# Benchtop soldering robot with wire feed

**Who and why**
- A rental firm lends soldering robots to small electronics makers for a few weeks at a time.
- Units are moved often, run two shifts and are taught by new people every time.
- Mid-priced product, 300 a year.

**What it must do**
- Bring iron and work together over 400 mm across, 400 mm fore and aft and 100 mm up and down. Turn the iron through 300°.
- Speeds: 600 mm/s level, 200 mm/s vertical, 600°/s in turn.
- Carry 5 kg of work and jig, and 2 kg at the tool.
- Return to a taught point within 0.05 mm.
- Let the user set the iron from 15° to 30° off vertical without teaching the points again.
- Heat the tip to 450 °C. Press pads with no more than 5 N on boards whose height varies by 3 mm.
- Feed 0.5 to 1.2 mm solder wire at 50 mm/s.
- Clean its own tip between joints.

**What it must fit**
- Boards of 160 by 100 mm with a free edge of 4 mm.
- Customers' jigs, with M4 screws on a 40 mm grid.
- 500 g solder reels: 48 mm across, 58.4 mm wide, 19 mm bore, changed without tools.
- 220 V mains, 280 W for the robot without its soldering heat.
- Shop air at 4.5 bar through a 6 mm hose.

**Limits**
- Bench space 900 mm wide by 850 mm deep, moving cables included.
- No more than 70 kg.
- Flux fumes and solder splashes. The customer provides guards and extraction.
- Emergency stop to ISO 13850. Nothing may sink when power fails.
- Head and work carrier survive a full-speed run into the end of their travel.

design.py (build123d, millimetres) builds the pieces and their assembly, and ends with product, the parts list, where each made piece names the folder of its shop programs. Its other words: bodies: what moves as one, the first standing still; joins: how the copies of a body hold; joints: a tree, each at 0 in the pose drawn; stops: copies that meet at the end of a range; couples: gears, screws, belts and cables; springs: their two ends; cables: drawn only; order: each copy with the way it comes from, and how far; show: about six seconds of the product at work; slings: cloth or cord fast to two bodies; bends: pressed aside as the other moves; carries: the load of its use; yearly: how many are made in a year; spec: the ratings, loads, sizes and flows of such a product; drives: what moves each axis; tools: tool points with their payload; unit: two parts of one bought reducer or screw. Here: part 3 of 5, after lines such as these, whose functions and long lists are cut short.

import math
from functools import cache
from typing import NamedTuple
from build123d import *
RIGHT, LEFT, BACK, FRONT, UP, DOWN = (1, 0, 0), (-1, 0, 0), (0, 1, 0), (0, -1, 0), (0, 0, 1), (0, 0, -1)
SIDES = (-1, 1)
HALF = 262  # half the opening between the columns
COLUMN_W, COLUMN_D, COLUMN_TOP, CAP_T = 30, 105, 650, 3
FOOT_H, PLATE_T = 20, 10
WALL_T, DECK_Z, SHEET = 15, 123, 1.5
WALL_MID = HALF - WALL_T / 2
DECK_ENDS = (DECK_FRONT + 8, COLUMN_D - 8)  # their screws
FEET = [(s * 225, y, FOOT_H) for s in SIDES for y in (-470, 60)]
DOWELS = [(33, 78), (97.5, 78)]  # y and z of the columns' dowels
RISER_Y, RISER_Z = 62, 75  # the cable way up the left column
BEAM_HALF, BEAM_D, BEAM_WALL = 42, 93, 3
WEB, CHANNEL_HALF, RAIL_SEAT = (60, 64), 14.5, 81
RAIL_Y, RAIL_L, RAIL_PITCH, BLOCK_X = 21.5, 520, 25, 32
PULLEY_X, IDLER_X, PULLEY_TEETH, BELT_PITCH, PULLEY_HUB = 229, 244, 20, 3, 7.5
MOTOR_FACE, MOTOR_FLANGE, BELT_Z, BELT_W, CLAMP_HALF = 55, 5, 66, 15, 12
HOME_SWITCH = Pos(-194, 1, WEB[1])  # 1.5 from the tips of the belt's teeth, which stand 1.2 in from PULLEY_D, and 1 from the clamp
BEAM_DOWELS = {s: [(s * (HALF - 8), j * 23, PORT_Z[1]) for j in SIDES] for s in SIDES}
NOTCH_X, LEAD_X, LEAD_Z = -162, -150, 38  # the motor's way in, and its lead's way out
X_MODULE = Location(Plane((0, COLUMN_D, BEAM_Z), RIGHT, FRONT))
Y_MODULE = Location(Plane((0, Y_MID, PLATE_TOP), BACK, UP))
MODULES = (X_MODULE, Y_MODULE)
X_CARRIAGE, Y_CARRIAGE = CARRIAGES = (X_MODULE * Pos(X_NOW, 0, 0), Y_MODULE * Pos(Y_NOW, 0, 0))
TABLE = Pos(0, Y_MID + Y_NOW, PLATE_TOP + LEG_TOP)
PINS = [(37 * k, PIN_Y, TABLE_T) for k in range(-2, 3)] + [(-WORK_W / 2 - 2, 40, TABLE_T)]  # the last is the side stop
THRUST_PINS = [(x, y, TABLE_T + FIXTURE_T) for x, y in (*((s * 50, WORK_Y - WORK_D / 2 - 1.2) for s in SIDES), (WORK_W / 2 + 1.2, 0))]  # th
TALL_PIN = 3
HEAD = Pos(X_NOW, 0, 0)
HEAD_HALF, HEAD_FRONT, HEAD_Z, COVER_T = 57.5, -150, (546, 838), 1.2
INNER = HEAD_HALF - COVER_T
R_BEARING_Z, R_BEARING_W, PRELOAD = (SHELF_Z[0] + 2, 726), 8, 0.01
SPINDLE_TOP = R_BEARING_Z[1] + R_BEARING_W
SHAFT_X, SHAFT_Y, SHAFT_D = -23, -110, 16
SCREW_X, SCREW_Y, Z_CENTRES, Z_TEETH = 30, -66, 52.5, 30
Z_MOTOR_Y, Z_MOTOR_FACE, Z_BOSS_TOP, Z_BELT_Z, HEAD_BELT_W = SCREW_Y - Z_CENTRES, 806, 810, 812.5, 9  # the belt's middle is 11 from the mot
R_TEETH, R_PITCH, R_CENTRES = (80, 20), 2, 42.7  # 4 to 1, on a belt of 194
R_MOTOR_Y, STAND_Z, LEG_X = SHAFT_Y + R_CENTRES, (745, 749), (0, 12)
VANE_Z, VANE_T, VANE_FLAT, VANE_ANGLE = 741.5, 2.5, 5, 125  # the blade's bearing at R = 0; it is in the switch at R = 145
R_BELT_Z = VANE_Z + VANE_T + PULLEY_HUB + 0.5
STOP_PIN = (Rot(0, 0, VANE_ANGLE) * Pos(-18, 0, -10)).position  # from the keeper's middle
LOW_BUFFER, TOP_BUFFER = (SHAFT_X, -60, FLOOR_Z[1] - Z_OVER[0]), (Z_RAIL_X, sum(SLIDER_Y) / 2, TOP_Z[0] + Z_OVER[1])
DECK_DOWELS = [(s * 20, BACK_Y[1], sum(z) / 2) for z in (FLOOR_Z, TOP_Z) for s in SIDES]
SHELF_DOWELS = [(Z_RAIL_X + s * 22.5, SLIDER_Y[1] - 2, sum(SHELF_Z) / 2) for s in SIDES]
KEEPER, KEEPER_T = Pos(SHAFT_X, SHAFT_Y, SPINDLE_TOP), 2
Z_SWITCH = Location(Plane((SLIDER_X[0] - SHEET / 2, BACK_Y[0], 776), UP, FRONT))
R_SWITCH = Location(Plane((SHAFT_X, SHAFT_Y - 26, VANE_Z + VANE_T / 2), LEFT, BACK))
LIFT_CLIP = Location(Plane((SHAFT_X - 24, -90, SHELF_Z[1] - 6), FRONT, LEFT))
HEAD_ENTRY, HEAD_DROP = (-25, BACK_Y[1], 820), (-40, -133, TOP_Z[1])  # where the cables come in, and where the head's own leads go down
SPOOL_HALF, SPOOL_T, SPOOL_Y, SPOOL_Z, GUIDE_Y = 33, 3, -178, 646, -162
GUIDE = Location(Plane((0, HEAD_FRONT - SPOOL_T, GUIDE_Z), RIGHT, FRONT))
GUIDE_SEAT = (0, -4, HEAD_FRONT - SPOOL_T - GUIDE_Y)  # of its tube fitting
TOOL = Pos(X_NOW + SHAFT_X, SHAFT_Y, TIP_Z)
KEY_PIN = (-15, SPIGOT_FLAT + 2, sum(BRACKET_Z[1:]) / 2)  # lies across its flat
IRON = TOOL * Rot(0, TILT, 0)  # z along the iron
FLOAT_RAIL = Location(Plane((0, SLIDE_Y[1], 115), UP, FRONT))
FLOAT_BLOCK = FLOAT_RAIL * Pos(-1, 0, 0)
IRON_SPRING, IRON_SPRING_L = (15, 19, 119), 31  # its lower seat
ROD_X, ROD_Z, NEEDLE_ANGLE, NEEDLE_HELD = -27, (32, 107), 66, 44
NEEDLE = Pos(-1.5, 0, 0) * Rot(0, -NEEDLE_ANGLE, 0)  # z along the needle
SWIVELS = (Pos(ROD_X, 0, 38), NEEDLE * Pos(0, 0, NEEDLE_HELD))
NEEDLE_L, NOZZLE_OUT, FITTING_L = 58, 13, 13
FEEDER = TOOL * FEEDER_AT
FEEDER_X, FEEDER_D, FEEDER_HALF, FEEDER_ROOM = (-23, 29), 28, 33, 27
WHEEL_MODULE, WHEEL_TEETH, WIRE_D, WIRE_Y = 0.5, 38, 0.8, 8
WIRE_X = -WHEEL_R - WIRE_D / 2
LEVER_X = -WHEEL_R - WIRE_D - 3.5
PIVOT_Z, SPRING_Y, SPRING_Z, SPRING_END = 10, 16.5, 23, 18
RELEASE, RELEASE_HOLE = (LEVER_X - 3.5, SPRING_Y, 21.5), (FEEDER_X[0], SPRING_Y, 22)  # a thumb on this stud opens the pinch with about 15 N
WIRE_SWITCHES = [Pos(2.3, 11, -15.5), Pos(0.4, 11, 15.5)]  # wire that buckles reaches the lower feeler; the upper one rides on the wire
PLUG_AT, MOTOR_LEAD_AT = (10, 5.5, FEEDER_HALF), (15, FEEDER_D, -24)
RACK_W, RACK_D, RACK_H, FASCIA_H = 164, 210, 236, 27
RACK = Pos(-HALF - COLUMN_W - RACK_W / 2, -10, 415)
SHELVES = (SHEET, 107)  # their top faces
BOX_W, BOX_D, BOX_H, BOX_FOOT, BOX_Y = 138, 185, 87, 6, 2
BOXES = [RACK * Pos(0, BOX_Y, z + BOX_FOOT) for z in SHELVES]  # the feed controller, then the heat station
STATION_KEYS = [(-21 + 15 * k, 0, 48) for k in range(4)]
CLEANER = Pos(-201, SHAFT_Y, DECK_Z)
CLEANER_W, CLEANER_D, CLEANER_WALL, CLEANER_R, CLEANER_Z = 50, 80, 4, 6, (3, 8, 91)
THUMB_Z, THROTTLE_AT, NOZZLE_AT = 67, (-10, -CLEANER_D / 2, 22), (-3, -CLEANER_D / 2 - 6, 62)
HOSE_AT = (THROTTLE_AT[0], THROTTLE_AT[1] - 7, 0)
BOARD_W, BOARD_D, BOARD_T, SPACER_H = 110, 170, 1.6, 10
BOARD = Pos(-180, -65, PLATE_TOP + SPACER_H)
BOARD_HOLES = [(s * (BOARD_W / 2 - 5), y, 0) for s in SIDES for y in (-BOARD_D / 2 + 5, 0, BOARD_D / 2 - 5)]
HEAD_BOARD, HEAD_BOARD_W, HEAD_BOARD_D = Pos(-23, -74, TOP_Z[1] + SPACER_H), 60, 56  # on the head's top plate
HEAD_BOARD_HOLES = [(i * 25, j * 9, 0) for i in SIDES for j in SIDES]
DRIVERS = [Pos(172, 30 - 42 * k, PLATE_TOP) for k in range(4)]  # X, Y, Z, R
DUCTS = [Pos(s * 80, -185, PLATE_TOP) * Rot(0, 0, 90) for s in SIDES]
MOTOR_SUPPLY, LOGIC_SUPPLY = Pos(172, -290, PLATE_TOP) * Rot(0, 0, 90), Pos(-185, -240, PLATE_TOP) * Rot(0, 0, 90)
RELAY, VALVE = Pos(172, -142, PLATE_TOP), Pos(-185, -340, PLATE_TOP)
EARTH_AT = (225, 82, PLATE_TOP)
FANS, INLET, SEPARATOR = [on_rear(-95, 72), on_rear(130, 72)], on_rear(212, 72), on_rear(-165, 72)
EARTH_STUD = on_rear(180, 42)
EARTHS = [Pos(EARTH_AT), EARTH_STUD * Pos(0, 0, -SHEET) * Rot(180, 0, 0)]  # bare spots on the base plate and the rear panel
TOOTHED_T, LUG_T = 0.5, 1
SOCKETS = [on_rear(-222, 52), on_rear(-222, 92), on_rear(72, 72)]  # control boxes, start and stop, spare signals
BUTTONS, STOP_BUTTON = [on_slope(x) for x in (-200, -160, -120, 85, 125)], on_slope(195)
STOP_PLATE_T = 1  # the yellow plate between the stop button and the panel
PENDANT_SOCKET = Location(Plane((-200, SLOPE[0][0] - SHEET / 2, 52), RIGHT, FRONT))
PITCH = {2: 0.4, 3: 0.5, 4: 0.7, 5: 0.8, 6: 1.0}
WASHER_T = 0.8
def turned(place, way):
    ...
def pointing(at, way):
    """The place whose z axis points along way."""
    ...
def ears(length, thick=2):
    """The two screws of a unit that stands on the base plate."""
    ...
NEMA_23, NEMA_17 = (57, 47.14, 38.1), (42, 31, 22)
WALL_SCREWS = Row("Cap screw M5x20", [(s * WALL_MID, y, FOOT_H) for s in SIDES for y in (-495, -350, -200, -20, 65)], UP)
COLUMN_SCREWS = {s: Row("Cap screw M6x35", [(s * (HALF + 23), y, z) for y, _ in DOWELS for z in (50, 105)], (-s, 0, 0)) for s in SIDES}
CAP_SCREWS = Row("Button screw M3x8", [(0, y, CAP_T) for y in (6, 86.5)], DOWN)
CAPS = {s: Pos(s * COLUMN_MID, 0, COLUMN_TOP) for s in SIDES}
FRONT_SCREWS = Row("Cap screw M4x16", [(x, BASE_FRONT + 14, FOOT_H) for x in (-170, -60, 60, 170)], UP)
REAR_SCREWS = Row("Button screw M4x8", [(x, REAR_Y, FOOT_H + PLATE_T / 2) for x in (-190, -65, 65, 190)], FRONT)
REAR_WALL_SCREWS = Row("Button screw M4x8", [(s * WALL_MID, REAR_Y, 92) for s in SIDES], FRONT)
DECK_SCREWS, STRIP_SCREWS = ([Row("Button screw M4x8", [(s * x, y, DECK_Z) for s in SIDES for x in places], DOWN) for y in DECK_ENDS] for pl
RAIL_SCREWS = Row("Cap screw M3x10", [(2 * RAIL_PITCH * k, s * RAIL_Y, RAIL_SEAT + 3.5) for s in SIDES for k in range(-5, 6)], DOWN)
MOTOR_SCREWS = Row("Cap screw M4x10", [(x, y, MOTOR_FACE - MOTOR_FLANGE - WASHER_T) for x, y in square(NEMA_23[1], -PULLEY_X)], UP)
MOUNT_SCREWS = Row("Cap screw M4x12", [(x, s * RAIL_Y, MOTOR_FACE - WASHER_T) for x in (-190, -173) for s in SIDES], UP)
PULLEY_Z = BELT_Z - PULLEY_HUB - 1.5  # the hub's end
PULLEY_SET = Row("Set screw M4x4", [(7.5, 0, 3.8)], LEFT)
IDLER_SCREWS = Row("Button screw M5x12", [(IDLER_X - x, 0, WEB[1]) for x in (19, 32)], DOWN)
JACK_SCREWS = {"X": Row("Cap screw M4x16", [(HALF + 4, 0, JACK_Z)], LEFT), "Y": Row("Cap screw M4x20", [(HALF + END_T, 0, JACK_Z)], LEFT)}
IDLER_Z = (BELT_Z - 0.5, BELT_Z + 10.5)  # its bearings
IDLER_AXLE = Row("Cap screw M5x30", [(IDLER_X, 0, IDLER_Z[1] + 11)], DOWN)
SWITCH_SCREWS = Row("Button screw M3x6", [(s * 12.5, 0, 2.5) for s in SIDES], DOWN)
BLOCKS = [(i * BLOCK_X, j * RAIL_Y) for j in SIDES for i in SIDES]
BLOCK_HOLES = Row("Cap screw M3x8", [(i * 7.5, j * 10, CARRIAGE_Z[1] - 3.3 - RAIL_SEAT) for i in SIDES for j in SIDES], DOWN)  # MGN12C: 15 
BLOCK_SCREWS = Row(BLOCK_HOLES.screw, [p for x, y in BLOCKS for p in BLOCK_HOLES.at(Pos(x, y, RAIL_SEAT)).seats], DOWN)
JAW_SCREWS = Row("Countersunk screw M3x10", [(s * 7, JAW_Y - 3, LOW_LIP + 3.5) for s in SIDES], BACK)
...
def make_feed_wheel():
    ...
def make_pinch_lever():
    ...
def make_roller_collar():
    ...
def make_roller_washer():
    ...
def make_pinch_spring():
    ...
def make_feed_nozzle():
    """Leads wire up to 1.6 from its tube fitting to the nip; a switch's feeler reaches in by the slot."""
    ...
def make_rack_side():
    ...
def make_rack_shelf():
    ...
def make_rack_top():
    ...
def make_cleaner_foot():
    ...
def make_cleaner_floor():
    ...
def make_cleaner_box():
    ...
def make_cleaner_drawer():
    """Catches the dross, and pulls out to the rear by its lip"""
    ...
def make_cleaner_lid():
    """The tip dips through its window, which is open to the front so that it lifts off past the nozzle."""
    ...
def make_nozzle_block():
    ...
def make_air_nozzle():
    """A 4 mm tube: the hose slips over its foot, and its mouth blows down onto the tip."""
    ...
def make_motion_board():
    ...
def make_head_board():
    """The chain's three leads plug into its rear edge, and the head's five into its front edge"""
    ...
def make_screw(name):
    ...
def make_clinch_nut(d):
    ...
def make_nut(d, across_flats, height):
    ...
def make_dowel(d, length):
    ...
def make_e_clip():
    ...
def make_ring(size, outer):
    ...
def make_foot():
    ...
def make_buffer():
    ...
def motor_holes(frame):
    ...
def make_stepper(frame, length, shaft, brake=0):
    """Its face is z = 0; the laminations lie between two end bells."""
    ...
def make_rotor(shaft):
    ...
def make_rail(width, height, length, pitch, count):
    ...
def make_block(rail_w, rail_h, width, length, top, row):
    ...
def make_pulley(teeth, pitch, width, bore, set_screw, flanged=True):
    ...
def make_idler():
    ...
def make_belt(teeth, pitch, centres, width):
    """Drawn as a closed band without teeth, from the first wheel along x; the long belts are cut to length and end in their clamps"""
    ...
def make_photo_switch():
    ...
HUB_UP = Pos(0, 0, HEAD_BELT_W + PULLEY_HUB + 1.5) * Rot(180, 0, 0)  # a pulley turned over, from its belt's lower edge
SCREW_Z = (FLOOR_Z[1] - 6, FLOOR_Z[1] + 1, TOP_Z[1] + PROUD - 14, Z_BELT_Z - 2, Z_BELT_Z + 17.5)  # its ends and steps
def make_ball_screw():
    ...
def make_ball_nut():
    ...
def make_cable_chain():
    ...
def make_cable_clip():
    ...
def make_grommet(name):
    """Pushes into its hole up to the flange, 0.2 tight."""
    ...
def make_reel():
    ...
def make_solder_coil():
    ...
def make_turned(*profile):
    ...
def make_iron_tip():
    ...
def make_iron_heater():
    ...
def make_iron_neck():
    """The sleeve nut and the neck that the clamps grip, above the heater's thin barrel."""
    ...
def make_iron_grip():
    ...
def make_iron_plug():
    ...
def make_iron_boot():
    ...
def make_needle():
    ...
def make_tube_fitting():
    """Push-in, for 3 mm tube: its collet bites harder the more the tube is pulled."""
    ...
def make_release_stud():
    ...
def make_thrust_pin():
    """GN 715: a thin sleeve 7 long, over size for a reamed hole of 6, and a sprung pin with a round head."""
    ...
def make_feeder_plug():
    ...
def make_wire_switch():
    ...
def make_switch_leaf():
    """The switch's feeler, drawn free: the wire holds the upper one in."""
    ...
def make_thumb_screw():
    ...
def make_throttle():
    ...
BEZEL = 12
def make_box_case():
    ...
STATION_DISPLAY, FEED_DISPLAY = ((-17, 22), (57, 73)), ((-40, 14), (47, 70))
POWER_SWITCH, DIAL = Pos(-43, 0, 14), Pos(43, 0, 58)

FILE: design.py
def bezel(display):
    """A control box's front: a raised band with a hollow upper edge, a brow and a framed opening for the display."""
    block(about(BOX_W / 2), (3, BEZEL), (0, BOX_H), 4, "Y")
    for low, high, sag in ((27, 52, 12), (BOX_H - 4, BOX_H - 2, -7)):
        with BuildSketch(Plane.XZ.offset(-3)) as band:
            with BuildLine():
                edge, back = (high, low) if sag > 0 else (low, high)
                Polyline((2 - BOX_W / 2, edge), (2 - BOX_W / 2, back), (BOX_W / 2 - 2, back), (BOX_W / 2 - 2, edge))
                ThreePointArc((BOX_W / 2 - 2, edge), (0, edge - abs(sag)), (2 - BOX_W / 2, edge))
            make_face()
        extrude(band.sketch, 2.5)
    block(about(sum(map(abs, display[0])) / 2 + 3, sum(display[0]) / 2), (1.5, 3), (display[1][0] - 2, display[1][1] + 2), 4, "Y")
    block(display[0], (0, 4), display[1], 2, "Y", CUT)


def make_station_front():
    with BuildPart() as front:
        bezel(STATION_DISPLAY)
        rounds([(38, 3, 64)], FRONT, 8, 1.5)  # heater lamp
    return front.part


def make_feed_front():
    with BuildPart() as front:
        bezel(FEED_DISPLAY)
        rounds([(-54, 3, 58)], FRONT, 16, 2)  # feed key
        holes([(28, 3, 14)], BACK, 6, 6)  # earth jack
    return front.part


def make_display(size):
    with BuildPart() as glass:
        block(size[0], (2, 4), size[1], 2, "Y")
    return glass.part


def make_key(d):
    return make_turned((0, -3), (d, -3), (d, -1), (d - 2, 0), (0, 0))


def make_power_switch():
    with BuildPart() as switch:
        block(about(10.5), (1.5, 3), about(7.5), 1, "Y")
        outline(Plane.XY.offset(-5), [(-8, 1.5), (-8, 1), (0, 0.5), (8, -1.5), (8, 1.5)], 10)
    return switch.part


def unit(length, width, height):
    """A case on the base plate, with an ear at each end."""
    block(about(length / 2), about(width / 2), (0, height), 1)
    block(about(length / 2 + 10), about(min(width / 2, 12)), (0, 2), 2)
    passes(ears(length))


def terminals(x, y, z, count, pitch):
    block(about(count * pitch / 2, x), about(5, y), (z, z + 9))
    holes([(x + pitch * (k - (count - 1) / 2), y, z + 9) for k in range(count)], DOWN, 3, 4)


def make_driver():
    with BuildPart() as driver:
        unit(DRIVER_L, 34, 66)
        for k in range(6):
            block(about(DRIVER_L / 2), (10, 17), (8 + 9 * k, 14 + 9 * k), mode=CUT)
        for x in (-25, 25):
            terminals(x, -6, 66, 6, 5.08)
    return driver.part


def make_supply(length, width):
    with BuildPart() as supply:
        unit(length, width, 30)
        block((length / 2 - 16, length / 2), about(width / 2), (10, 30), mode=CUT)
        terminals(length / 2 - 8, 0, 10, 1, 12)
        block(about(6, length / 2 - 8), about(width / 2 - 8), (10, 14))
        slots([(10 * k - 8, 0, 30) for k in range(-(length // 28), length // 28 + 1)], DOWN, BACK, width - 24, 4, 2)
    return supply.part


def make_relay():
    with BuildPart() as relay:
        unit(RELAY_L, 28, 24)
        block(about(14), about(11), (24, 60), 1.5)
        for s in SIDES:
            terminals(s * 23, 0, 24, 2, 6)
    return relay.part


def make_valve():
    with BuildPart() as valve:
        unit(VALVE_L, 22, 28)
        block((2, 28), about(11), (28, 52), 2)
        rounds([(x, 0, 28) for x in (-22, -8)], UP, 11, 14)
        holes([(x, 0, 42) for x in (-22, -8)], DOWN, 6, 10)
    return valve.part


def make_duct():
    with BuildPart() as duct:
        block(about(DUCT_L / 2), about(14), (0, 45))
        block(about(DUCT_L / 2), about(12.5), (2, 45), mode=CUT)
        with Locations(*[(21 * (k - 9), 0, 28) for k in range(19)]):
            Box(9, 30, 36, mode=CUT)
        passes(DUCT_SCREWS)
    return duct.part


def make_fan():
    with BuildPart() as fan:
        block(about(30), about(30), (-SHEET - FAN_T, -SHEET), 4)
        holes([(0, 0, 0)], DOWN, 57, 20)
        rounds([(0, 0, -SHEET - 1)], DOWN, 24, 14)
        with Locations(*[Rot(0, 0, 72 * k) * Pos(19, 0, -SHEET - 7) * Rot(35, 0, 0) for k in range(5)]):
            Box(16, 11, 1)
        block(about(29.5), about(1.5), (-SHEET - FAN_T, 2 - SHEET - FAN_T))
        passes(FAN_SCREWS)
    return fan.part


def make_inlet():
    with BuildPart() as inlet:
        block(about(25), about(28), (0, 5), 4)
        block(about(13.5), about(23.5), (-28, 0), 1)
        block(about(12), (-21, -3), (-12, 5), 2, mode=CUT)
        rounds([(-7, -14, -12), (0, -10, -12), (7, -14, -12)], UP, 3, 13)
        block(about(10), (8, 21), (5, 8), 1)
        passes(INLET_SCREWS)
    return inlet.part


def make_separator():
    with BuildPart() as separator:
        block(about(20), (2, 30), (0, 40), 3)
        for y, d, length in ((30, 26, 18), (-36, 32, 38), (-46, 9, 10)):
            rounds([(0, y, 20)], BACK, d, length)
        rounds([(20, 14, 20)], RIGHT, 11, 14)
        rounds([(0, 12, 0)], DOWN, 11, 14)
        takes(SEPARATOR_SCREWS)
    return separator.part


def make_socket():
    return make_turned((0, -14), (16, -14), (16, 0), (19, 0), (19, 2), (16, 2), (16, 8), (13, 8), (13, 1), (0, 1))


def make_button():
    return make_turned((0, -26), (13, -26), (13, -14), (16, -14), (16, 0), (18, 0), (18, 1.2), (16, 2), (13, 2), (13, 3), (0, 3))


def make_stop_button():
    return make_turned((0, -40), (20, -40), (20, -14), (22, -14), (22, 0), (29, 0), (29, 5), (20, 5), (20, 13), (38, 13), (38, 19), (30, 24), (0, 26))


def make_stop_plate():
    return make_spacer(22.4, 60, STOP_PLATE_T)


def make_pendant_socket():
    with BuildPart() as socket:
        block(about(15.5), about(6.3), (-SHEET - 5.5, -SHEET), 1)
        block(about(8.5), about(4.2), (-SHEET, 5), 2.5)
        holes([(2.77 * (k - 2 + j / 2), 1.42 - 2.84 * j, 5) for j in (0, 1) for k in range(5 - j)], DOWN, 1, 4)
        takes(PENDANT_SCREWS, 2)
    return socket.part


def make_board_spacer():
    with BuildPart() as spacer:
        hexagon(5.5, -SPACER_H, SPACER_H)
        rounds([(0, 0, -SPACER_H)], DOWN, 3, 6)
        holes([(0, 0, 0)], DOWN, 3, 6)
    return spacer.part


def make_earth_lug():
    with BuildPart() as lug:
        block((-4.5, 14), about(4.5), (0, LUG_T), 4)
        holes([(0, 0, 0)], UP, 4.3, LUG_T)
    return lug.part


# ---- Where the screws and clinch nuts sit: name: (body, place, rows)

AXES = (("X", X_MODULE, X_CARRIAGE, "head"), ("Y", Y_MODULE, Y_CARRIAGE, "table"))
MOTOR_PULLEY, IDLER = Pos(-PULLEY_X, 0, PULLEY_Z), Pos(IDLER_X, 0, PULLEY_Z)

Z_PULLEYS = [HEAD * Pos(SCREW_X, y, Z_BELT_Z) * HUB_UP for y in (Z_MOTOR_Y, SCREW_Y)]
R_PULLEYS = [HEAD * Pos(SHAFT_X, R_MOTOR_Y, R_BELT_Z) * HUB_UP, HEAD * Pos(SHAFT_X, SHAFT_Y, VANE_Z + VANE_T) * Rot(0, 0, 90)]
BASE = Location()
FASTENED = {
    "walls": ("frame", BASE, WALL_SCREWS),
    "left column": ("frame", BASE, COLUMN_SCREWS[-1]),
    "right column": ("frame", BASE, COLUMN_SCREWS[1]),
    "caps": ("frame", BASE, *(CAP_SCREWS.at(p) for p in CAPS.values())),
    "front panel": ("frame", BASE, FRONT_SCREWS),
    "rear panel": ("frame", BASE, REAR_SCREWS, REAR_WALL_SCREWS),
    "strips": ("frame", BASE, *STRIP_SCREWS),
    "decks": ("frame", BASE, *DECK_SCREWS),
    **{
        f"{axis} {name}": entry
        for axis, module, carried, body in AXES
        for name, entry in {
            "rails": ("frame", module, RAIL_SCREWS),
            "motor": ("frame", module, MOTOR_SCREWS),
            "mount": ("frame", module, MOUNT_SCREWS),
            "pulley": (f"{axis} pulley", module * MOTOR_PULLEY, PULLEY_SET),
            "lid": ("frame", module, LID_SCREWS),
            "idler mount": ("frame", module, IDLER_SCREWS),
            "jack": ("frame", module, JACK_SCREWS[axis]),
            "idler": ("frame", module, IDLER_AXLE),
            "switch": ("frame", module * HOME_SWITCH, SWITCH_SCREWS),
            "blocks": (body, carried, BLOCK_SCREWS),
            "jaw": (body, carried, JAW_SCREWS),
            "clamp": (body, carried, CLAMP_SCREWS),
        }.items()
    },
    **{f"beam {s}": ("frame", X_MODULE, BEAM_SCREWS[s]) for s in SIDES},
    **{f"end plate {s}": ("frame", Y_MODULE, END_SCREWS[s]) for s in SIDES},
    "bed": ("frame", Y_MODULE, BED_SCREWS),
    "X cover": ("frame", X_MODULE, X_COVER_SCREWS),
    "Y cover": ("frame", Y_MODULE, Y_COVER_SCREWS),
    "table": ("table", TABLE, TABLE_SCREWS),
    "fixture": ("table", TABLE, FIXTURE_SCREWS),
    "head": ("head", HEAD, HEAD_SCREWS),
    "floor": ("head", HEAD, FLOOR_SCREWS),
    "top plate": ("head", HEAD, TOP_SCREWS),
    "Z rail": ("head", HEAD * Z_RAIL, Z_RAIL_SCREWS),
    "Z switch": ("head", HEAD * Z_SWITCH, SWITCH_SCREWS),
    "Z motor": ("head", HEAD, Z_MOTOR_SCREWS),
    "retainer": ("head", HEAD * RETAINER, RETAINER_SCREWS),
    "Z motor pulley": ("Z rotor", Z_PULLEYS[0], MOTOR_SET),
    "Z screw pulley": ("Z screw", Z_PULLEYS[1], Z_SCREW_SET),
    "Z block": ("lift", HEAD * Z_BLOCK, Z_BLOCK_SCREWS),
    "shelf": ("lift", HEAD, SHELF_SCREWS),
    "ball nut": ("lift", HEAD * BALL_NUT, NUT_SCREWS),
    "keeper": ("lift", HEAD * KEEPER, KEEPER_SCREWS),
    "stand": ("lift", HEAD, STAND_SCREWS),
    "R motor": ("lift", HEAD, R_MOTOR_SCREWS),
    "R motor pulley": ("R rotor", R_PULLEYS[0], MOTOR_SET),
    "R shaft pulley": ("tool", R_PULLEYS[1], R_SHAFT_SET),
    "lift clip": ("lift", HEAD * LIFT_CLIP, LIFT_CLIP_SCREW),
    "head board": ("head", HEAD * HEAD_BOARD, HEAD_BOARD_SCREWS),
    "R switch": ("lift", HEAD * R_SWITCH, SWITCH_SCREWS),
    "Z flag": ("lift", HEAD, FLAG_SCREWS),
    **{f"cover {s}": ("head", HEAD, COVER_SCREWS[s], CLIP_SCREWS[s]) for s in SIDES},
    "spool bracket": ("head", HEAD, SPOOL_SCREWS),
    "wire guide": ("head", HEAD * GUIDE, GUIDE_SCREW),
    "chain bracket": ("head", HEAD, CHAIN_BRACKET_SCREWS),
    "chain low": ("frame", BASE, CHAIN_LOW_SCREWS),
    "chain high": ("head", BASE, CHAIN_HIGH_SCREWS),
    "shaft clamp": ("tool", TOOL, SHAFT_SCREWS),
    "tool": ("tool", TOOL, TOOL_SCREW),
    "arc plate": ("tool", TOOL, ARC_SCREWS),
    "feeder bar": ("tool", TOOL, BAR_SCREWS),
    "feeder": ("tool", TOOL, FEEDER_SCREWS),
    "feed motor": ("tool", FEEDER, FEED_MOTOR_SCREWS),
    "feeder lid": ("tool", FEEDER, FEEDER_LID_SCREWS),
    "wire switches": ("tool", FEEDER, *(WIRE_SWITCH_SCREWS.at(p) for p in WIRE_SWITCHES)),
    "pressure": ("tool", FEEDER, PRESSURE_SCREW),
    "feed wheel": ("feed wheel", FEEDER * WHEEL, WHEEL_SET),
    "tilt": ("slide", IRON, TILT_SCREWS),
    "float rail": ("slide", IRON * FLOAT_RAIL, FLOAT_RAIL_SCREWS),
    "float stop": ("slide", IRON, FLOAT_STOP_SCREWS),
    "float block": ("iron", IRON * FLOAT_BLOCK, FLOAT_BLOCK_SCREWS),
    "iron": ("iron", IRON, IRON_SCREW),
    "needle arm": ("iron", IRON, ARM_SCREW),
    "needle rod": ("iron", IRON, ROD_SET),
    "swivels": ("iron", IRON, *(SWIVEL_SET.at(p) for p in SWIVELS)),
    "link": ("iron", IRON, *(LINK_SCREW.at(p) for p in SWIVELS)),
    "rack": ("frame", RACK, RACK_SCREWS),
    **{f"box {k}": ("frame", p, BOX_SCREWS) for k, p in enumerate(BOXES, 1)},
    "cleaner foot": ("frame", CLEANER, FOOT_SCREWS, TOE_SCREW),
    "cleaner": ("frame", CLEANER, CLEANER_SCREWS),
    "nozzle block": ("frame", CLEANER, NOZZLE_SCREW),
    "board": ("frame", BOARD, BOARD_SCREWS),
    "units": ("frame", BASE, *UNIT_SCREWS, *(DUCT_SCREWS.at(p) for p in DUCTS), EARTH_SCREW.at(Pos(EARTH_AT))),
    "fans": ("frame", BASE, *(FAN_SCREWS.at(p) for p in FANS)),
    "inlet": ("frame", INLET, INLET_SCREWS),
    "separator": ("frame", SEPARATOR, SEPARATOR_SCREWS),
    "earth stud": ("frame", EARTH_STUD, STUD_SCREW),
    "pendant socket": ("frame", PENDANT_SOCKET, PENDANT_SCREWS),
}
SCREWS = [(name, row.screw, pointing(seat, -Vector(row.way))) for name, (_, place, *rows) in FASTENED.items() for row in (r.at(place) for r in rows) for seat in row.seats]


def screws(size):
    return [place * make_screw(size) for _, screw, place in SCREWS if screw == size]


def behind(row, grip):
    """Places of the nuts or washers on a row's screws."""
    return [pointing(p, row.way) for p in row.along(grip)]


THUMB_SCREW = CLEANER * pointing((-CLEANER_W / 2, 0, THUMB_Z), LEFT)
CLINCHED = {
    3: [(p, "Head cover-1") for p in behind(SPOOL_SCREWS.at(HEAD), SPOOL_T + COVER_T)]
    + [(p, "Chain bracket-1") for p in behind(CHAIN_HIGH_SCREWS, 4)]
    + [(p, "Rear panel-1") for p in behind(INLET_SCREWS.at(INLET), 5 + SHEET)],
    4: [(p, "Front panel-1") for p in behind(FRONT_SCREWS, PLATE_T + SHEET) + behind(DECK_SCREWS[0], 2 * SHEET) + behind(STRIP_SCREWS[0], 2 * SHEET)]
    + [(p, "Rear panel-1") for p in behind(DECK_SCREWS[1], 2 * SHEET) + behind(STRIP_SCREWS[1], 2 * SHEET)]
    + [(THUMB_SCREW * Pos(0, 0, -CLEANER_WALL - SHEET) * Rot(180, 0, 0), "Cleaner lid-1")]
    + [(p, "Left deck-1") for p in behind(TOE_SCREW.at(CLEANER), CLEANER_Z[0] + SHEET)],  # of the hardened grade, for stainless sheet
}
R_AXIS, SCREW_AXIS = HEAD * Pos(SHAFT_X, SHAFT_Y, 0), HEAD * Pos(SCREW_X, SCREW_Y, 0)
Z_MOTOR, R_MOTOR = HEAD * Pos(SCREW_X, Z_MOTOR_Y, Z_MOTOR_FACE), HEAD * Pos(SHAFT_X, R_MOTOR_Y, STAND_Z[0])
FEED_MOTOR = FEEDER * Location(Plane((0, FEEDER_D, 0), RIGHT, FRONT))
SPOOL = HEAD * pointing((0, SPOOL_Y, SPOOL_Z), RIGHT)
ROLLER = FEEDER * pointing((LEVER_X, WIRE_Y - 1.5, 0), BACK)
PANEL_NUT = Pos(0, 0, -SHEET) * Rot(180, 0, 0)
LEAVES = [FEEDER * WIRE_SWITCHES[0] * Pos(0, -6, 0) * Rot(180, 0, 0), FEEDER * WIRE_SWITCHES[1]]  # both point to the wheel
WIRE_L = 2 * FEEDER_HALF + 24
NOZZLES = [FEEDER * Location(Plane((WIRE_X, WIRE_Y, s * FEEDER_HALF), RIGHT, (0, 0, s))) for s in SIDES]
FITTINGS = [*(p * Pos(0, 0, NOZZLE_OUT) for p in NOZZLES), IRON * NEEDLE * Pos(0, 0, NEEDLE_L), HEAD * GUIDE * pointing(GUIDE_SEAT, FRONT)]


def each(places, piece):
    return [place * piece for place in places]


def both(local):
    return [module * place for module in MODULES for place in (local if isinstance(local, list) else [local])]


if __name__ == "__main__":
    assembly = Compound(children=[
        make_base_plate(),  # Base plate-1
        *each([Pos(p) for p in FEET], make_foot()),  # Foot
        *each([BASE, Pos(2 * WALL_MID, 0, 0)], make_side_wall()),  # Side wall
        *each([Pos(p) for p in FRAME_DOWELS], make_dowel(6, 20)),  # Frame dowel
        *each([pointing((s * (HALF - 10), y, z), (s, 0, 0)) for s in SIDES for y, z in DOWELS], make_dowel(6, 20)),  # Column dowel
        make_left_column(),  # Left column-1
        make_right_column(),  # Right column-1
        CAPS[-1] * make_left_cap(),  # Left cap-1
        CAPS[1] * make_right_cap(),  # Right cap-1
        *each([BASE, Pos(0, sum(DECK_ENDS), 0) * Rot(0, 0, 180)], make_deck_strip()),  # Deck strip
        make_left_deck(),  # Left deck-1
        make_right_deck(),  # Right deck-1
        make_front_panel(),  # Front panel-1
        make_rear_panel(),  # Rear panel-1
        *each(MODULES, make_axis_beam()),  # Axis beam
        *each([X_MODULE * pointing(p, (s, 0, 0)) for s in SIDES for p in BEAM_DOWELS[s]], make_dowel(6, 20)),  # Beam dowel
        *each(both([Pos(0, s * RAIL_Y, RAIL_SEAT) for s in SIDES]), make_rail(12, 8, RAIL_L, RAIL_PITCH, 21)),  # Rail
        *each([c * Pos(x, y, RAIL_SEAT) for c in CARRIAGES for x, y in BLOCKS], make_block(12, 8, 27, 34.7, 13, BLOCK_HOLES)),  # Rail block
        *each(both(Pos(-PULLEY_X, 0, MOTOR_FACE)), make_stepper(NEMA_23, 54, 8)),  # Axis motor
        *each(both(Pos(-PULLEY_X, 0, MOTOR_FACE)), make_rotor(8)),  # Axis rotor
        *each(MODULES, make_motor_mount()),  # Motor mount
        *each(both(MOTOR_PULLEY), make_pulley(PULLEY_TEETH, BELT_PITCH, BELT_W, 8, PULLEY_SET)),  # Axis pulley
        *each(MODULES, make_idler_mount()),  # Idler mount
        *each(both(IDLER), make_idler()),  # Idler
        *each(both([Pos(IDLER_X, 0, z) for z in IDLER_Z]), make_ring("685", False)),  # Idler inner ring
        *each(both([Pos(IDLER_X, 0, z) for z in IDLER_Z]), make_ring("685", True)),  # Idler outer ring
        *each(both([Pos(IDLER_X, 0, z + 5) for z in IDLER_Z]), make_idler_spacer()),  # Idler spacer
        *each(both(Pos(-PULLEY_X, 0, BELT_Z)), make_belt((PULLEY_TEETH, PULLEY_TEETH), BELT_PITCH, PULLEY_X + IDLER_X, BELT_W)),  # Axis belt
        *each(CARRIAGES, make_belt_clamp()),  # Belt clamp
        *each(CARRIAGES, make_belt_jaw()),  # Belt jaw
        *each([*both(HOME_SWITCH), HEAD * Z_SWITCH, HEAD * R_SWITCH], make_photo_switch()),  # Home switch
        *each([*both(BUFFERS[-1] + BUFFERS[1]), HEAD * Pos(LOW_BUFFER), HEAD * pointing(TOP_BUFFER, DOWN)], make_buffer()),  # Buffer
        X_CARRIAGE * make_x_carriage(),  # X carriage-1
        *each(MODULES, make_motor_lid()),  # Motor lid
        *each(both(behind(MOTOR_SCREWS, 0) + behind(MOUNT_SCREWS, 0)), make_spacer(4.3, 9, WASHER_T)),  # Washer M4
        X_MODULE * make_x_cover(),  # X cover-1
        Y_CARRIAGE * make_y_saddle(),  # Y saddle-1
        *each([Y_MODULE * Rot(0, 0, 180), Y_MODULE], make_end_plate()),  # End plate
        Y_MODULE * make_y_cover(),  # Y cover-1
        TABLE * make_table(),  # Table-1
        TABLE * make_fixture(),  # Fixture-1
        *each([TABLE * Pos(p) for k, p in enumerate(PINS) if k != TALL_PIN], make_dowel(4, 8)),  # Fixture pin
        TABLE * Pos(PINS[TALL_PIN]) * make_dowel(4, 14),  # Tall pin-1
        *each([TABLE * Pos(p) for p in THRUST_PINS], make_thrust_pin()),  # Thrust pin
        HEAD * make_head_plate(),  # Head plate-1
        HEAD * make_head_floor(),  # Head floor-1
        HEAD * make_top_plate(),  # Top plate-1
        *each([HEAD * pointing(p, FRONT) for p in DECK_DOWELS + SHELF_DOWELS], make_dowel(4, 20)),  # Head dowel
        HEAD * HEAD_BOARD * make_head_board(),  # Head board-1
        HEAD * Z_RAIL * make_rail(15, 10, 190, 40, 5),  # Z rail-1
        HEAD * Z_BLOCK * make_block(15, 10, 32, 58.8, 16, Z_BLOCK_SCREWS),  # Z block-1
        SCREW_AXIS * make_ball_screw(),  # Ball screw-1
        HEAD * BALL_NUT * make_ball_nut(),  # Ball nut-1
        SCREW_AXIS * Pos(0, 0, SCREW_Z[0]) * make_ring("626", False),  # Foot inner ring-1
        SCREW_AXIS * Pos(0, 0, SCREW_Z[0]) * make_ring("626", True),  # Foot outer ring-1
        *each([SCREW_AXIS * Pos(0, 0, SCREW_Z[2] + 7 * k) for k in range(2)], make_ring("708", False)),  # Thrust inner ring
        *each([SCREW_AXIS * Pos(0, 0, SCREW_Z[2] + 7 * k) for k in range(2)], make_ring("708", True)),  # Thrust outer ring
        HEAD * RETAINER * make_retainer(),  # Retainer-1
        HEAD * RETAINER * make_z_spacer(),  # Z spacer-1
        HEAD * RETAINER * Pos(0, 0, 3) * make_nut(8, 13, 4),  # Z lock nut-1
        Z_MOTOR * make_stepper(NEMA_17, 60, 5, 30),  # Z motor-1
        Z_MOTOR * make_rotor(5),  # Z rotor-1
        Z_PULLEYS[0] * make_pulley(Z_TEETH, BELT_PITCH, HEAD_BELT_W, 5, MOTOR_SET),  # Z motor pulley-1
        Z_PULLEYS[1] * make_pulley(Z_TEETH, BELT_PITCH, HEAD_BELT_W, 6, Z_SCREW_SET),  # Z screw pulley-1
        HEAD * Pos(SCREW_X, Z_MOTOR_Y, Z_BELT_Z) * Rot(0, 0, 90) * make_belt((Z_TEETH, Z_TEETH), BELT_PITCH, Z_CENTRES, HEAD_BELT_W),  # Z belt-1
        HEAD * make_z_slider(),  # Z slider-1
        HEAD * make_z_shelf(),  # Z shelf-1
        HEAD * make_z_flag(),  # Z flag-1
        HEAD * make_motor_stand(),  # Motor stand-1
        HEAD * KEEPER * Pos(STOP_PIN) * make_dowel(4, 20),  # Stop pin-1
        R_MOTOR * make_stepper(NEMA_17, 48, 5),  # R motor-1
        R_MOTOR * make_rotor(5),  # R rotor-1
        R_PULLEYS[0] * make_pulley(R_TEETH[1], R_PITCH, HEAD_BELT_W, 5, MOTOR_SET),  # R motor pulley-1
        R_PULLEYS[1] * make_pulley(R_TEETH[0], R_PITCH, HEAD_BELT_W, 12, R_SHAFT_SET, flanged=False),  # R shaft pulley-1
        R_AXIS * Pos(0, 0, R_BELT_Z) * Rot(0, 0, 90) * make_belt(R_TEETH, R_PITCH, R_CENTRES, HEAD_BELT_W),  # R belt-1
        R_AXIS * make_r_shaft(),  # R shaft-1
        *each([R_AXIS * Pos(0, 0, z) for z in R_BEARING_Z], make_ring("7001", False)),  # R inner ring
        *each([R_AXIS * Pos(0, 0, z) for z in R_BEARING_Z], make_ring("7001", True)),  # R outer ring
        R_AXIS * Pos(0, 0, R_BEARING_Z[0] + R_BEARING_W) * make_inner_sleeve(),  # Inner sleeve-1
        R_AXIS * Pos(0, 0, R_BEARING_Z[0] + R_BEARING_W) * make_outer_sleeve(),  # Outer sleeve-1
        R_AXIS * Pos(0, 0, SPINDLE_TOP) * make_r_spacer(),  # R spacer-1
        R_AXIS * Pos(0, 0, VANE_Z) * make_r_vane(),  # R vane-1
        R_AXIS * Pos(0, 0, R_NUT_Z) * make_nut(12, 18, 6),  # R lock nut-1
        HEAD * KEEPER * make_bearing_keeper(),  # Bearing keeper-1
        HEAD * make_head_cover(),  # Head cover-1
        *each([HEAD, HEAD * Pos(HEAD_HALF + INNER, 0, 0)], make_cover_strip()),  # Cover strip
        *each([HEAD * p for p in (*CLIPS, LIFT_CLIP)], make_cable_clip()),  # Cable clip
        HEAD * make_chain_bracket(),  # Chain bracket-1
        make_cable_chain(),  # Cable chain-1
        HEAD * make_spool_bracket(),  # Spool bracket-1
        SPOOL * make_spool_axle(),  # Spool axle-1
        *each([SPOOL * Rot(turn, 0, 0) * Pos(0, 0, AXLE_GROOVE) for turn in (0, 180)], make_e_clip()),  # Axle clip
        SPOOL * Pos(0, 0, -REEL_HALF) * make_reel_hub(),  # Reel hub-1
        SPOOL * make_reel(),  # Reel-1
        SPOOL * Pos(0, 0, 3 - REEL_HALF) * make_solder_coil(),  # Solder coil-1
        HEAD * GUIDE * make_wire_guide(),  # Wire guide-1
        TOOL * make_offset_bracket(),  # Offset bracket-1
        TOOL * pointing(KEY_PIN, RIGHT) * make_dowel(4, 30),  # Key pin-1
        TOOL * Pos(TOOL_SCREW.seats[0]) * make_spacer(6.4, 18, 1.6),  # Tool washer-1
        TOOL * make_arc_plate(),  # Arc plate-1
        IRON * make_tilt_plate(),  # Tilt plate-1
        IRON * make_iron_slide(),  # Iron slide-1
        IRON * make_float_stop(),  # Float stop-1
        IRON * FLOAT_RAIL * make_rail(9, 6.5, 55, 20, 3),  # Float rail-1
        IRON * FLOAT_BLOCK * make_block(9, 6.5, 20, 39.9, 10, FLOAT_BLOCK_SCREWS),  # Float block-1
        IRON * Pos(IRON_SPRING) * make_iron_spring(),  # Iron spring-1
        IRON * make_iron_clamp(),  # Iron clamp-1
        IRON * make_iron_tip(),  # Iron tip-1
        IRON * make_iron_heater(),  # Iron heater-1
        IRON * make_iron_neck(),  # Iron neck-1
        IRON * make_iron_grip(),  # Iron grip-1

        IRON * make_iron_plug(),  # Iron plug-1
        IRON * make_iron_boot(),  # Iron boot-1
        IRON * make_needle_arm(),  # Needle arm-1
        IRON * Pos(ROD_X, 0, 0) * make_needle_rod(),  # Needle rod-1
        *each([IRON * p for p in SWIVELS], make_swivel()),  # Swivel
        IRON * make_needle_link(),  # Needle link-1
        IRON * NEEDLE * make_needle(),  # Needle-1
        TOOL * make_feeder_bar(),  # Feeder bar-1
        FEEDER * make_feeder_body(),  # Feeder body-1
        FEEDER * make_feeder_lid(),  # Feeder lid-1
        FEED_MOTOR * make_stepper(NEMA_17, 40, 5),  # Feed motor-1
        FEED_MOTOR * make_rotor(5),  # Feed rotor-1
        FEEDER * WHEEL * make_feed_wheel(),  # Feed wheel-1
        FEEDER * make_pinch_lever(),  # Pinch lever-1
        FEEDER * pointing(RELEASE, LEFT) * make_release_stud(),  # Release stud-1
        FEEDER * pointing((LEVER_X, FEEDER_D, PIVOT_Z), FRONT) * make_dowel(3, 16),  # Lever pin-1
        FEEDER * pointing((LEVER_X, 0.3, 0), BACK) * make_dowel(3, 20),  # Roller pin-1
        ROLLER * make_ring("683", False),  # Roller inner ring-1
        ROLLER * make_ring("683", True),  # Roller outer ring-1
        ROLLER * Pos(0, 0, 3) * make_roller_washer(),  # Roller washer-1
        ROLLER * Pos(0, 0, -6) * make_roller_collar(),  # Roller collar-1
        FEEDER * pointing((SPRING_END, SPRING_Y, SPRING_Z), LEFT) * make_pinch_spring(),  # Pinch spring-1
        *each(NOZZLES, make_feed_nozzle()),  # Feed nozzle
        *each(FITTINGS, make_tube_fitting()),  # Tube fitting
        *each([FEEDER * p for p in WIRE_SWITCHES], make_wire_switch()),  # Wire switch
        *each(LEAVES, make_switch_leaf()),  # Switch leaf
        FEEDER * Pos(PLUG_AT) * make_feeder_plug(),  # Feeder plug-1
        FEEDER * Pos(WIRE_X, WIRE_Y, -WIRE_L / 2) * make_dowel(WIRE_D, WIRE_L),  # Solder wire-1
        *each([RACK, RACK * Pos(0, RACK_D, 0) * Rot(0, 0, 180)], make_rack_side()),  # Rack side
        *each([RACK * Rot(0, 180, 0), RACK * Pos(0, 0, SHELVES[1])], make_rack_shelf()),  # Rack shelf
        RACK * Pos(0, 0, RACK_H) * make_rack_top(),  # Rack top-1
        BOXES[0] * make_box_case(),  # Feed case-1
        BOXES[0] * make_feed_front(),  # Feed front-1
        BOXES[0] * make_display(FEED_DISPLAY),  # Feed display-1
        BOXES[0] * DIAL * Rot(90, 0, 0) * make_key(26),  # Feed dial-1
        BOXES[0] * POWER_SWITCH * make_power_switch(),  # Feed switch-1
        BOXES[1] * make_box_case(),  # Station case-1
        BOXES[1] * make_station_front(),  # Station front-1
        BOXES[1] * make_display(STATION_DISPLAY),  # Station display-1
        *each([BOXES[1] * Pos(p) * Rot(90, 0, 0) for p in STATION_KEYS], make_key(9)),  # Station key
        BOXES[1] * POWER_SWITCH * make_power_switch(),  # Station switch-1
        CLEANER * make_cleaner_foot(),  # Cleaner foot-1
        CLEANER * make_cleaner_floor(),  # Cleaner floor-1
        CLEANER * make_cleaner_box(),  # Cleaner box-1
        CLEANER * make_cleaner_drawer(),  # Cleaner drawer-1
        CLEANER * make_cleaner_lid(),  # Cleaner lid-1
        CLEANER * make_nozzle_block(),  # Nozzle block-1
        CLEANER * make_air_nozzle(),  # Air nozzle-1
        CLEANER * Location(Plane(THROTTLE_AT, RIGHT, FRONT)) * make_throttle(),  # Throttle-1
        THUMB_SCREW * make_thumb_screw(),  # Thumb screw-1
        BOARD * make_motion_board(),  # Motion board-1
        *each([BOARD * Pos(p) for p in BOARD_HOLES] + [HEAD * HEAD_BOARD * Pos(p) for p in HEAD_BOARD_HOLES], make_board_spacer()),  # Board spacer
        *each(DRIVERS, make_driver()),  # Stepper driver
        MOTOR_SUPPLY * make_supply(MOTOR_SUPPLY_L, 115),  # Motor supply-1
        LOGIC_SUPPLY * make_supply(LOGIC_SUPPLY_L, 82),  # Logic supply-1
        RELAY * make_relay(),  # Stop relay-1
        VALVE * make_valve(),  # Air valve-1
        *each(DUCTS, make_duct()),  # Wire duct
        *each(EARTHS, make_spacer(4.3, 8, TOOTHED_T)),  # Toothed washer
        *each([p * Pos(0, 0, TOOTHED_T) for p in EARTHS], make_earth_lug()),  # Earth lug
        EARTHS[1] * Pos(0, 0, TOOTHED_T + LUG_T) * make_nut(4, 7, 3.2),  # Earth nut-1
        *each(FANS, make_fan()),  # Fan
        *each([p for fan in FANS for p in behind(FAN_SCREWS.at(fan), SHEET + FAN_T)], make_nut(4, 7, 3.2)),  # Fan nut
        pointing((WALL_T - HALF, RISER_Y, RISER_Z), RIGHT) * make_grommet("Riser grommet"),  # Riser grommet-1
        *each([CAPS[-1] * Pos(0, RISER_Y, CAP_T), HEAD * pointing(HEAD_ENTRY, BACK), HEAD * Pos(HEAD_DROP)], make_grommet("Harness grommet")),  # Harness grommet
        Y_MODULE * pointing((LEAD_X, -BEAM_HALF, LEAD_Z), FRONT) * make_grommet("Lead grommet"),  # Lead grommet-1
        CLEANER * Pos(*HOSE_AT[:2], CLEANER_Z[0]) * make_grommet("Hose grommet"),  # Hose grommet-1
        INLET * make_inlet(),  # Mains inlet-1
        SEPARATOR * make_separator(),  # Air separator-1
        *each(SOCKETS, make_socket()),  # Signal socket
        *each(BUTTONS, make_button()),  # Push button
        *each([p * PANEL_NUT for p in SOCKETS + BUTTONS], make_nut(16, 19, 3)),  # Panel nut
        STOP_BUTTON * make_stop_plate(),  # Stop plate-1
        STOP_BUTTON * Pos(0, 0, STOP_PLATE_T) * make_stop_button(),  # Stop button-1
        STOP_BUTTON * PANEL_NUT * make_nut(22, 27, 5),  # Stop button nut-1
        PENDANT_SOCKET * make_pendant_socket(),  # Pendant socket-1
        *each([p for p, _ in CLINCHED[3]], make_clinch_nut(3)),  # Clinch nut M3
        *each([p for p, _ in CLINCHED[4]], make_clinch_nut(4)),  # Clinch nut M4
        *screws("Button screw M3x6"),  # Button screw M3x6
        *screws("Button screw M3x8"),  # Button screw M3x8
        *screws("Button screw M3x10"),  # Button screw M3x10
        *screws("Button screw M4x8"),  # Button screw M4x8
        *screws("Button screw M4x10"),  # Button screw M4x10
        *screws("Button screw M4x20"),  # Button screw M4x20
        *screws("Button screw M5x12"),  # Button screw M5x12
        *screws("Button screw M6x12"),  # Button screw M6x12
        *screws("Cap screw M2x10"),  # Cap screw M2x10
        *screws("Cap screw M3x6"),  # Cap screw M3x6
        *screws("Cap screw M3x8"),  # Cap screw M3x8
        *screws("Cap screw M3x10"),  # Cap screw M3x10
        *screws("Cap screw M3x12"),  # Cap screw M3x12
        *screws("Cap screw M3x16"),  # Cap screw M3x16
        *screws("Cap screw M4x10"),  # Cap screw M4x10
        *screws("Cap screw M4x12"),  # Cap screw M4x12
        *screws("Cap screw M4x16"),  # Cap screw M4x16
        *screws("Cap screw M4x20"),  # Cap screw M4x20
        *screws("Cap screw M4x25"),  # Cap screw M4x25
        *screws("Cap screw M5x12"),  # Cap screw M5x12
        *screws("Cap screw M5x16"),  # Cap screw M5x16
        *screws("Cap screw M5x20"),  # Cap screw M5x20
        *screws("Cap screw M5x30"),  # Cap screw M5x30
        *screws("Cap screw M6x35"),  # Cap screw M6x35
        *screws("Countersunk screw M3x6"),  # Countersunk screw M3x6
        *screws("Countersunk screw M3x8"),  # Countersunk screw M3x8
        *screws("Countersunk screw M3x10"),  # Countersunk screw M3x10
        *screws("Countersunk screw M4x8"),  # Countersunk screw M4x8
        *screws("Countersunk screw M4x10"),  # Countersunk screw M4x10
        *screws("Countersunk screw M6x20"),  # Countersunk screw M6x20
        *screws("Set screw M3x4"),  # Set screw M3x4
        *screws("Set screw M3x5"),  # Set screw M3x5
        *screws("Set screw M4x4"),  # Set screw M4x4
        *screws("Set screw M6x10"),  # Set screw M6x10
    ])


# ---- The product


def copies(piece, *numbers):
    """Names of a piece's copies: those given, or the first."""
    return [f"{piece}-{n}" for n in numbers or (1,)]


def first(*pieces):
    return [f"{piece}-1" for piece in pieces]


def upto(piece, last, start=1):
    return copies(piece, *range(start, last + 1))


def share(piece, k, count):
    """The copies that belong to axis module k (1 is X, 2 is Y)."""
    return upto(piece, k * count, (k - 1) * count + 1)


SCREW_NAMES = [f"{size}-{sum(other == size for _, other, _ in SCREWS[:k]) + 1}" for k, (_, size, _) in enumerate(SCREWS)]


def screws_of(name):
    return [copy for copy, (owner, _, _) in zip(SCREW_NAMES, SCREWS) if owner == name]


def clinched_in(host):
    return [f"Clinch nut M{d}-{k}" for d, nuts in CLINCHED.items() for k, (_, sheet) in enumerate(nuts, 1) if sheet == host]


def put(names, way=UP, travel=40, place=BASE):
    return {"put": names if isinstance(names, list) else [names], "from": turned(place, way), "travel": travel}


def led(names, place, *moves):
    return {"put": names, "path": [turned(place, move) for move in moves]}


def drive(name):
    _, place, *rows = FASTENED[name]
    return put(screws_of(name), -Vector(rows[0].way), max(row.length for row in rows) + 2, place)


def group(name, *steps):
    return {"group": name, "steps": list(steps)}


def thread(d, a, b, male=False, pitch=None):
    return {"male": male, "d": d, "pitch": pitch or PITCH[d], "from": a, "to": b}


def stud(d, z0, z1, pitch=None):
    return [thread(d, (0, 0, z0), (0, 0, z1), True, pitch)]


def tapped(row, start, end):
    return [thread(row.d, a, b) for a, b in zip(row.along(start), row.along(end))]


def made(name, material, finish, **more):
    return {name: {"folder": name.lower().replace(" ", "_"), "material": material, "finish": finish, **more}}


def bought(name, what, material=None, finish=None, grams=None, **more):
    return {name: {"bought": what, **{k: v for k, v in dict(material=material, finish=finish, grams=grams).items() if v}, **more}}


def motor(name, what, frame, grams):
    return bought(f"{name} motor", what, "steel", "black paint", grams, **({"threads": tapped(motor_holes(frame), 0, 6)} if frame == NEMA_17 else {})) | bought(f"{name} rotor", what, "steel", "steel")


def bearing(name, what):
    return bought(f"{name} inner ring", what, "steel") | bought(f"{name} outer ring", what, "steel")


PLATE, PROFILE, STEEL_SHEET, STAINLESS, TURNED = "aluminium 6061-T6", "aluminium 6063-T6", "steel DC01", "stainless steel 304", "stainless steel 303"
BLUE, YELLOW, BLACK, SILVER, OLIVE = "#2b4d8e paint", "#d4ca26 paint", "black paint", "aluminium", "#6b7558 paint"
IRON_UNIT = "soldering iron 48 V 200 W with type K thermocouple"
STATION, FEED_BOX = "soldering station 220 V 200 W, 50 to 500 C, with cut-out", "solder feed controller 220 V 30 W, with stepper driver and 24 V trigger inputs"
PIECES = {}
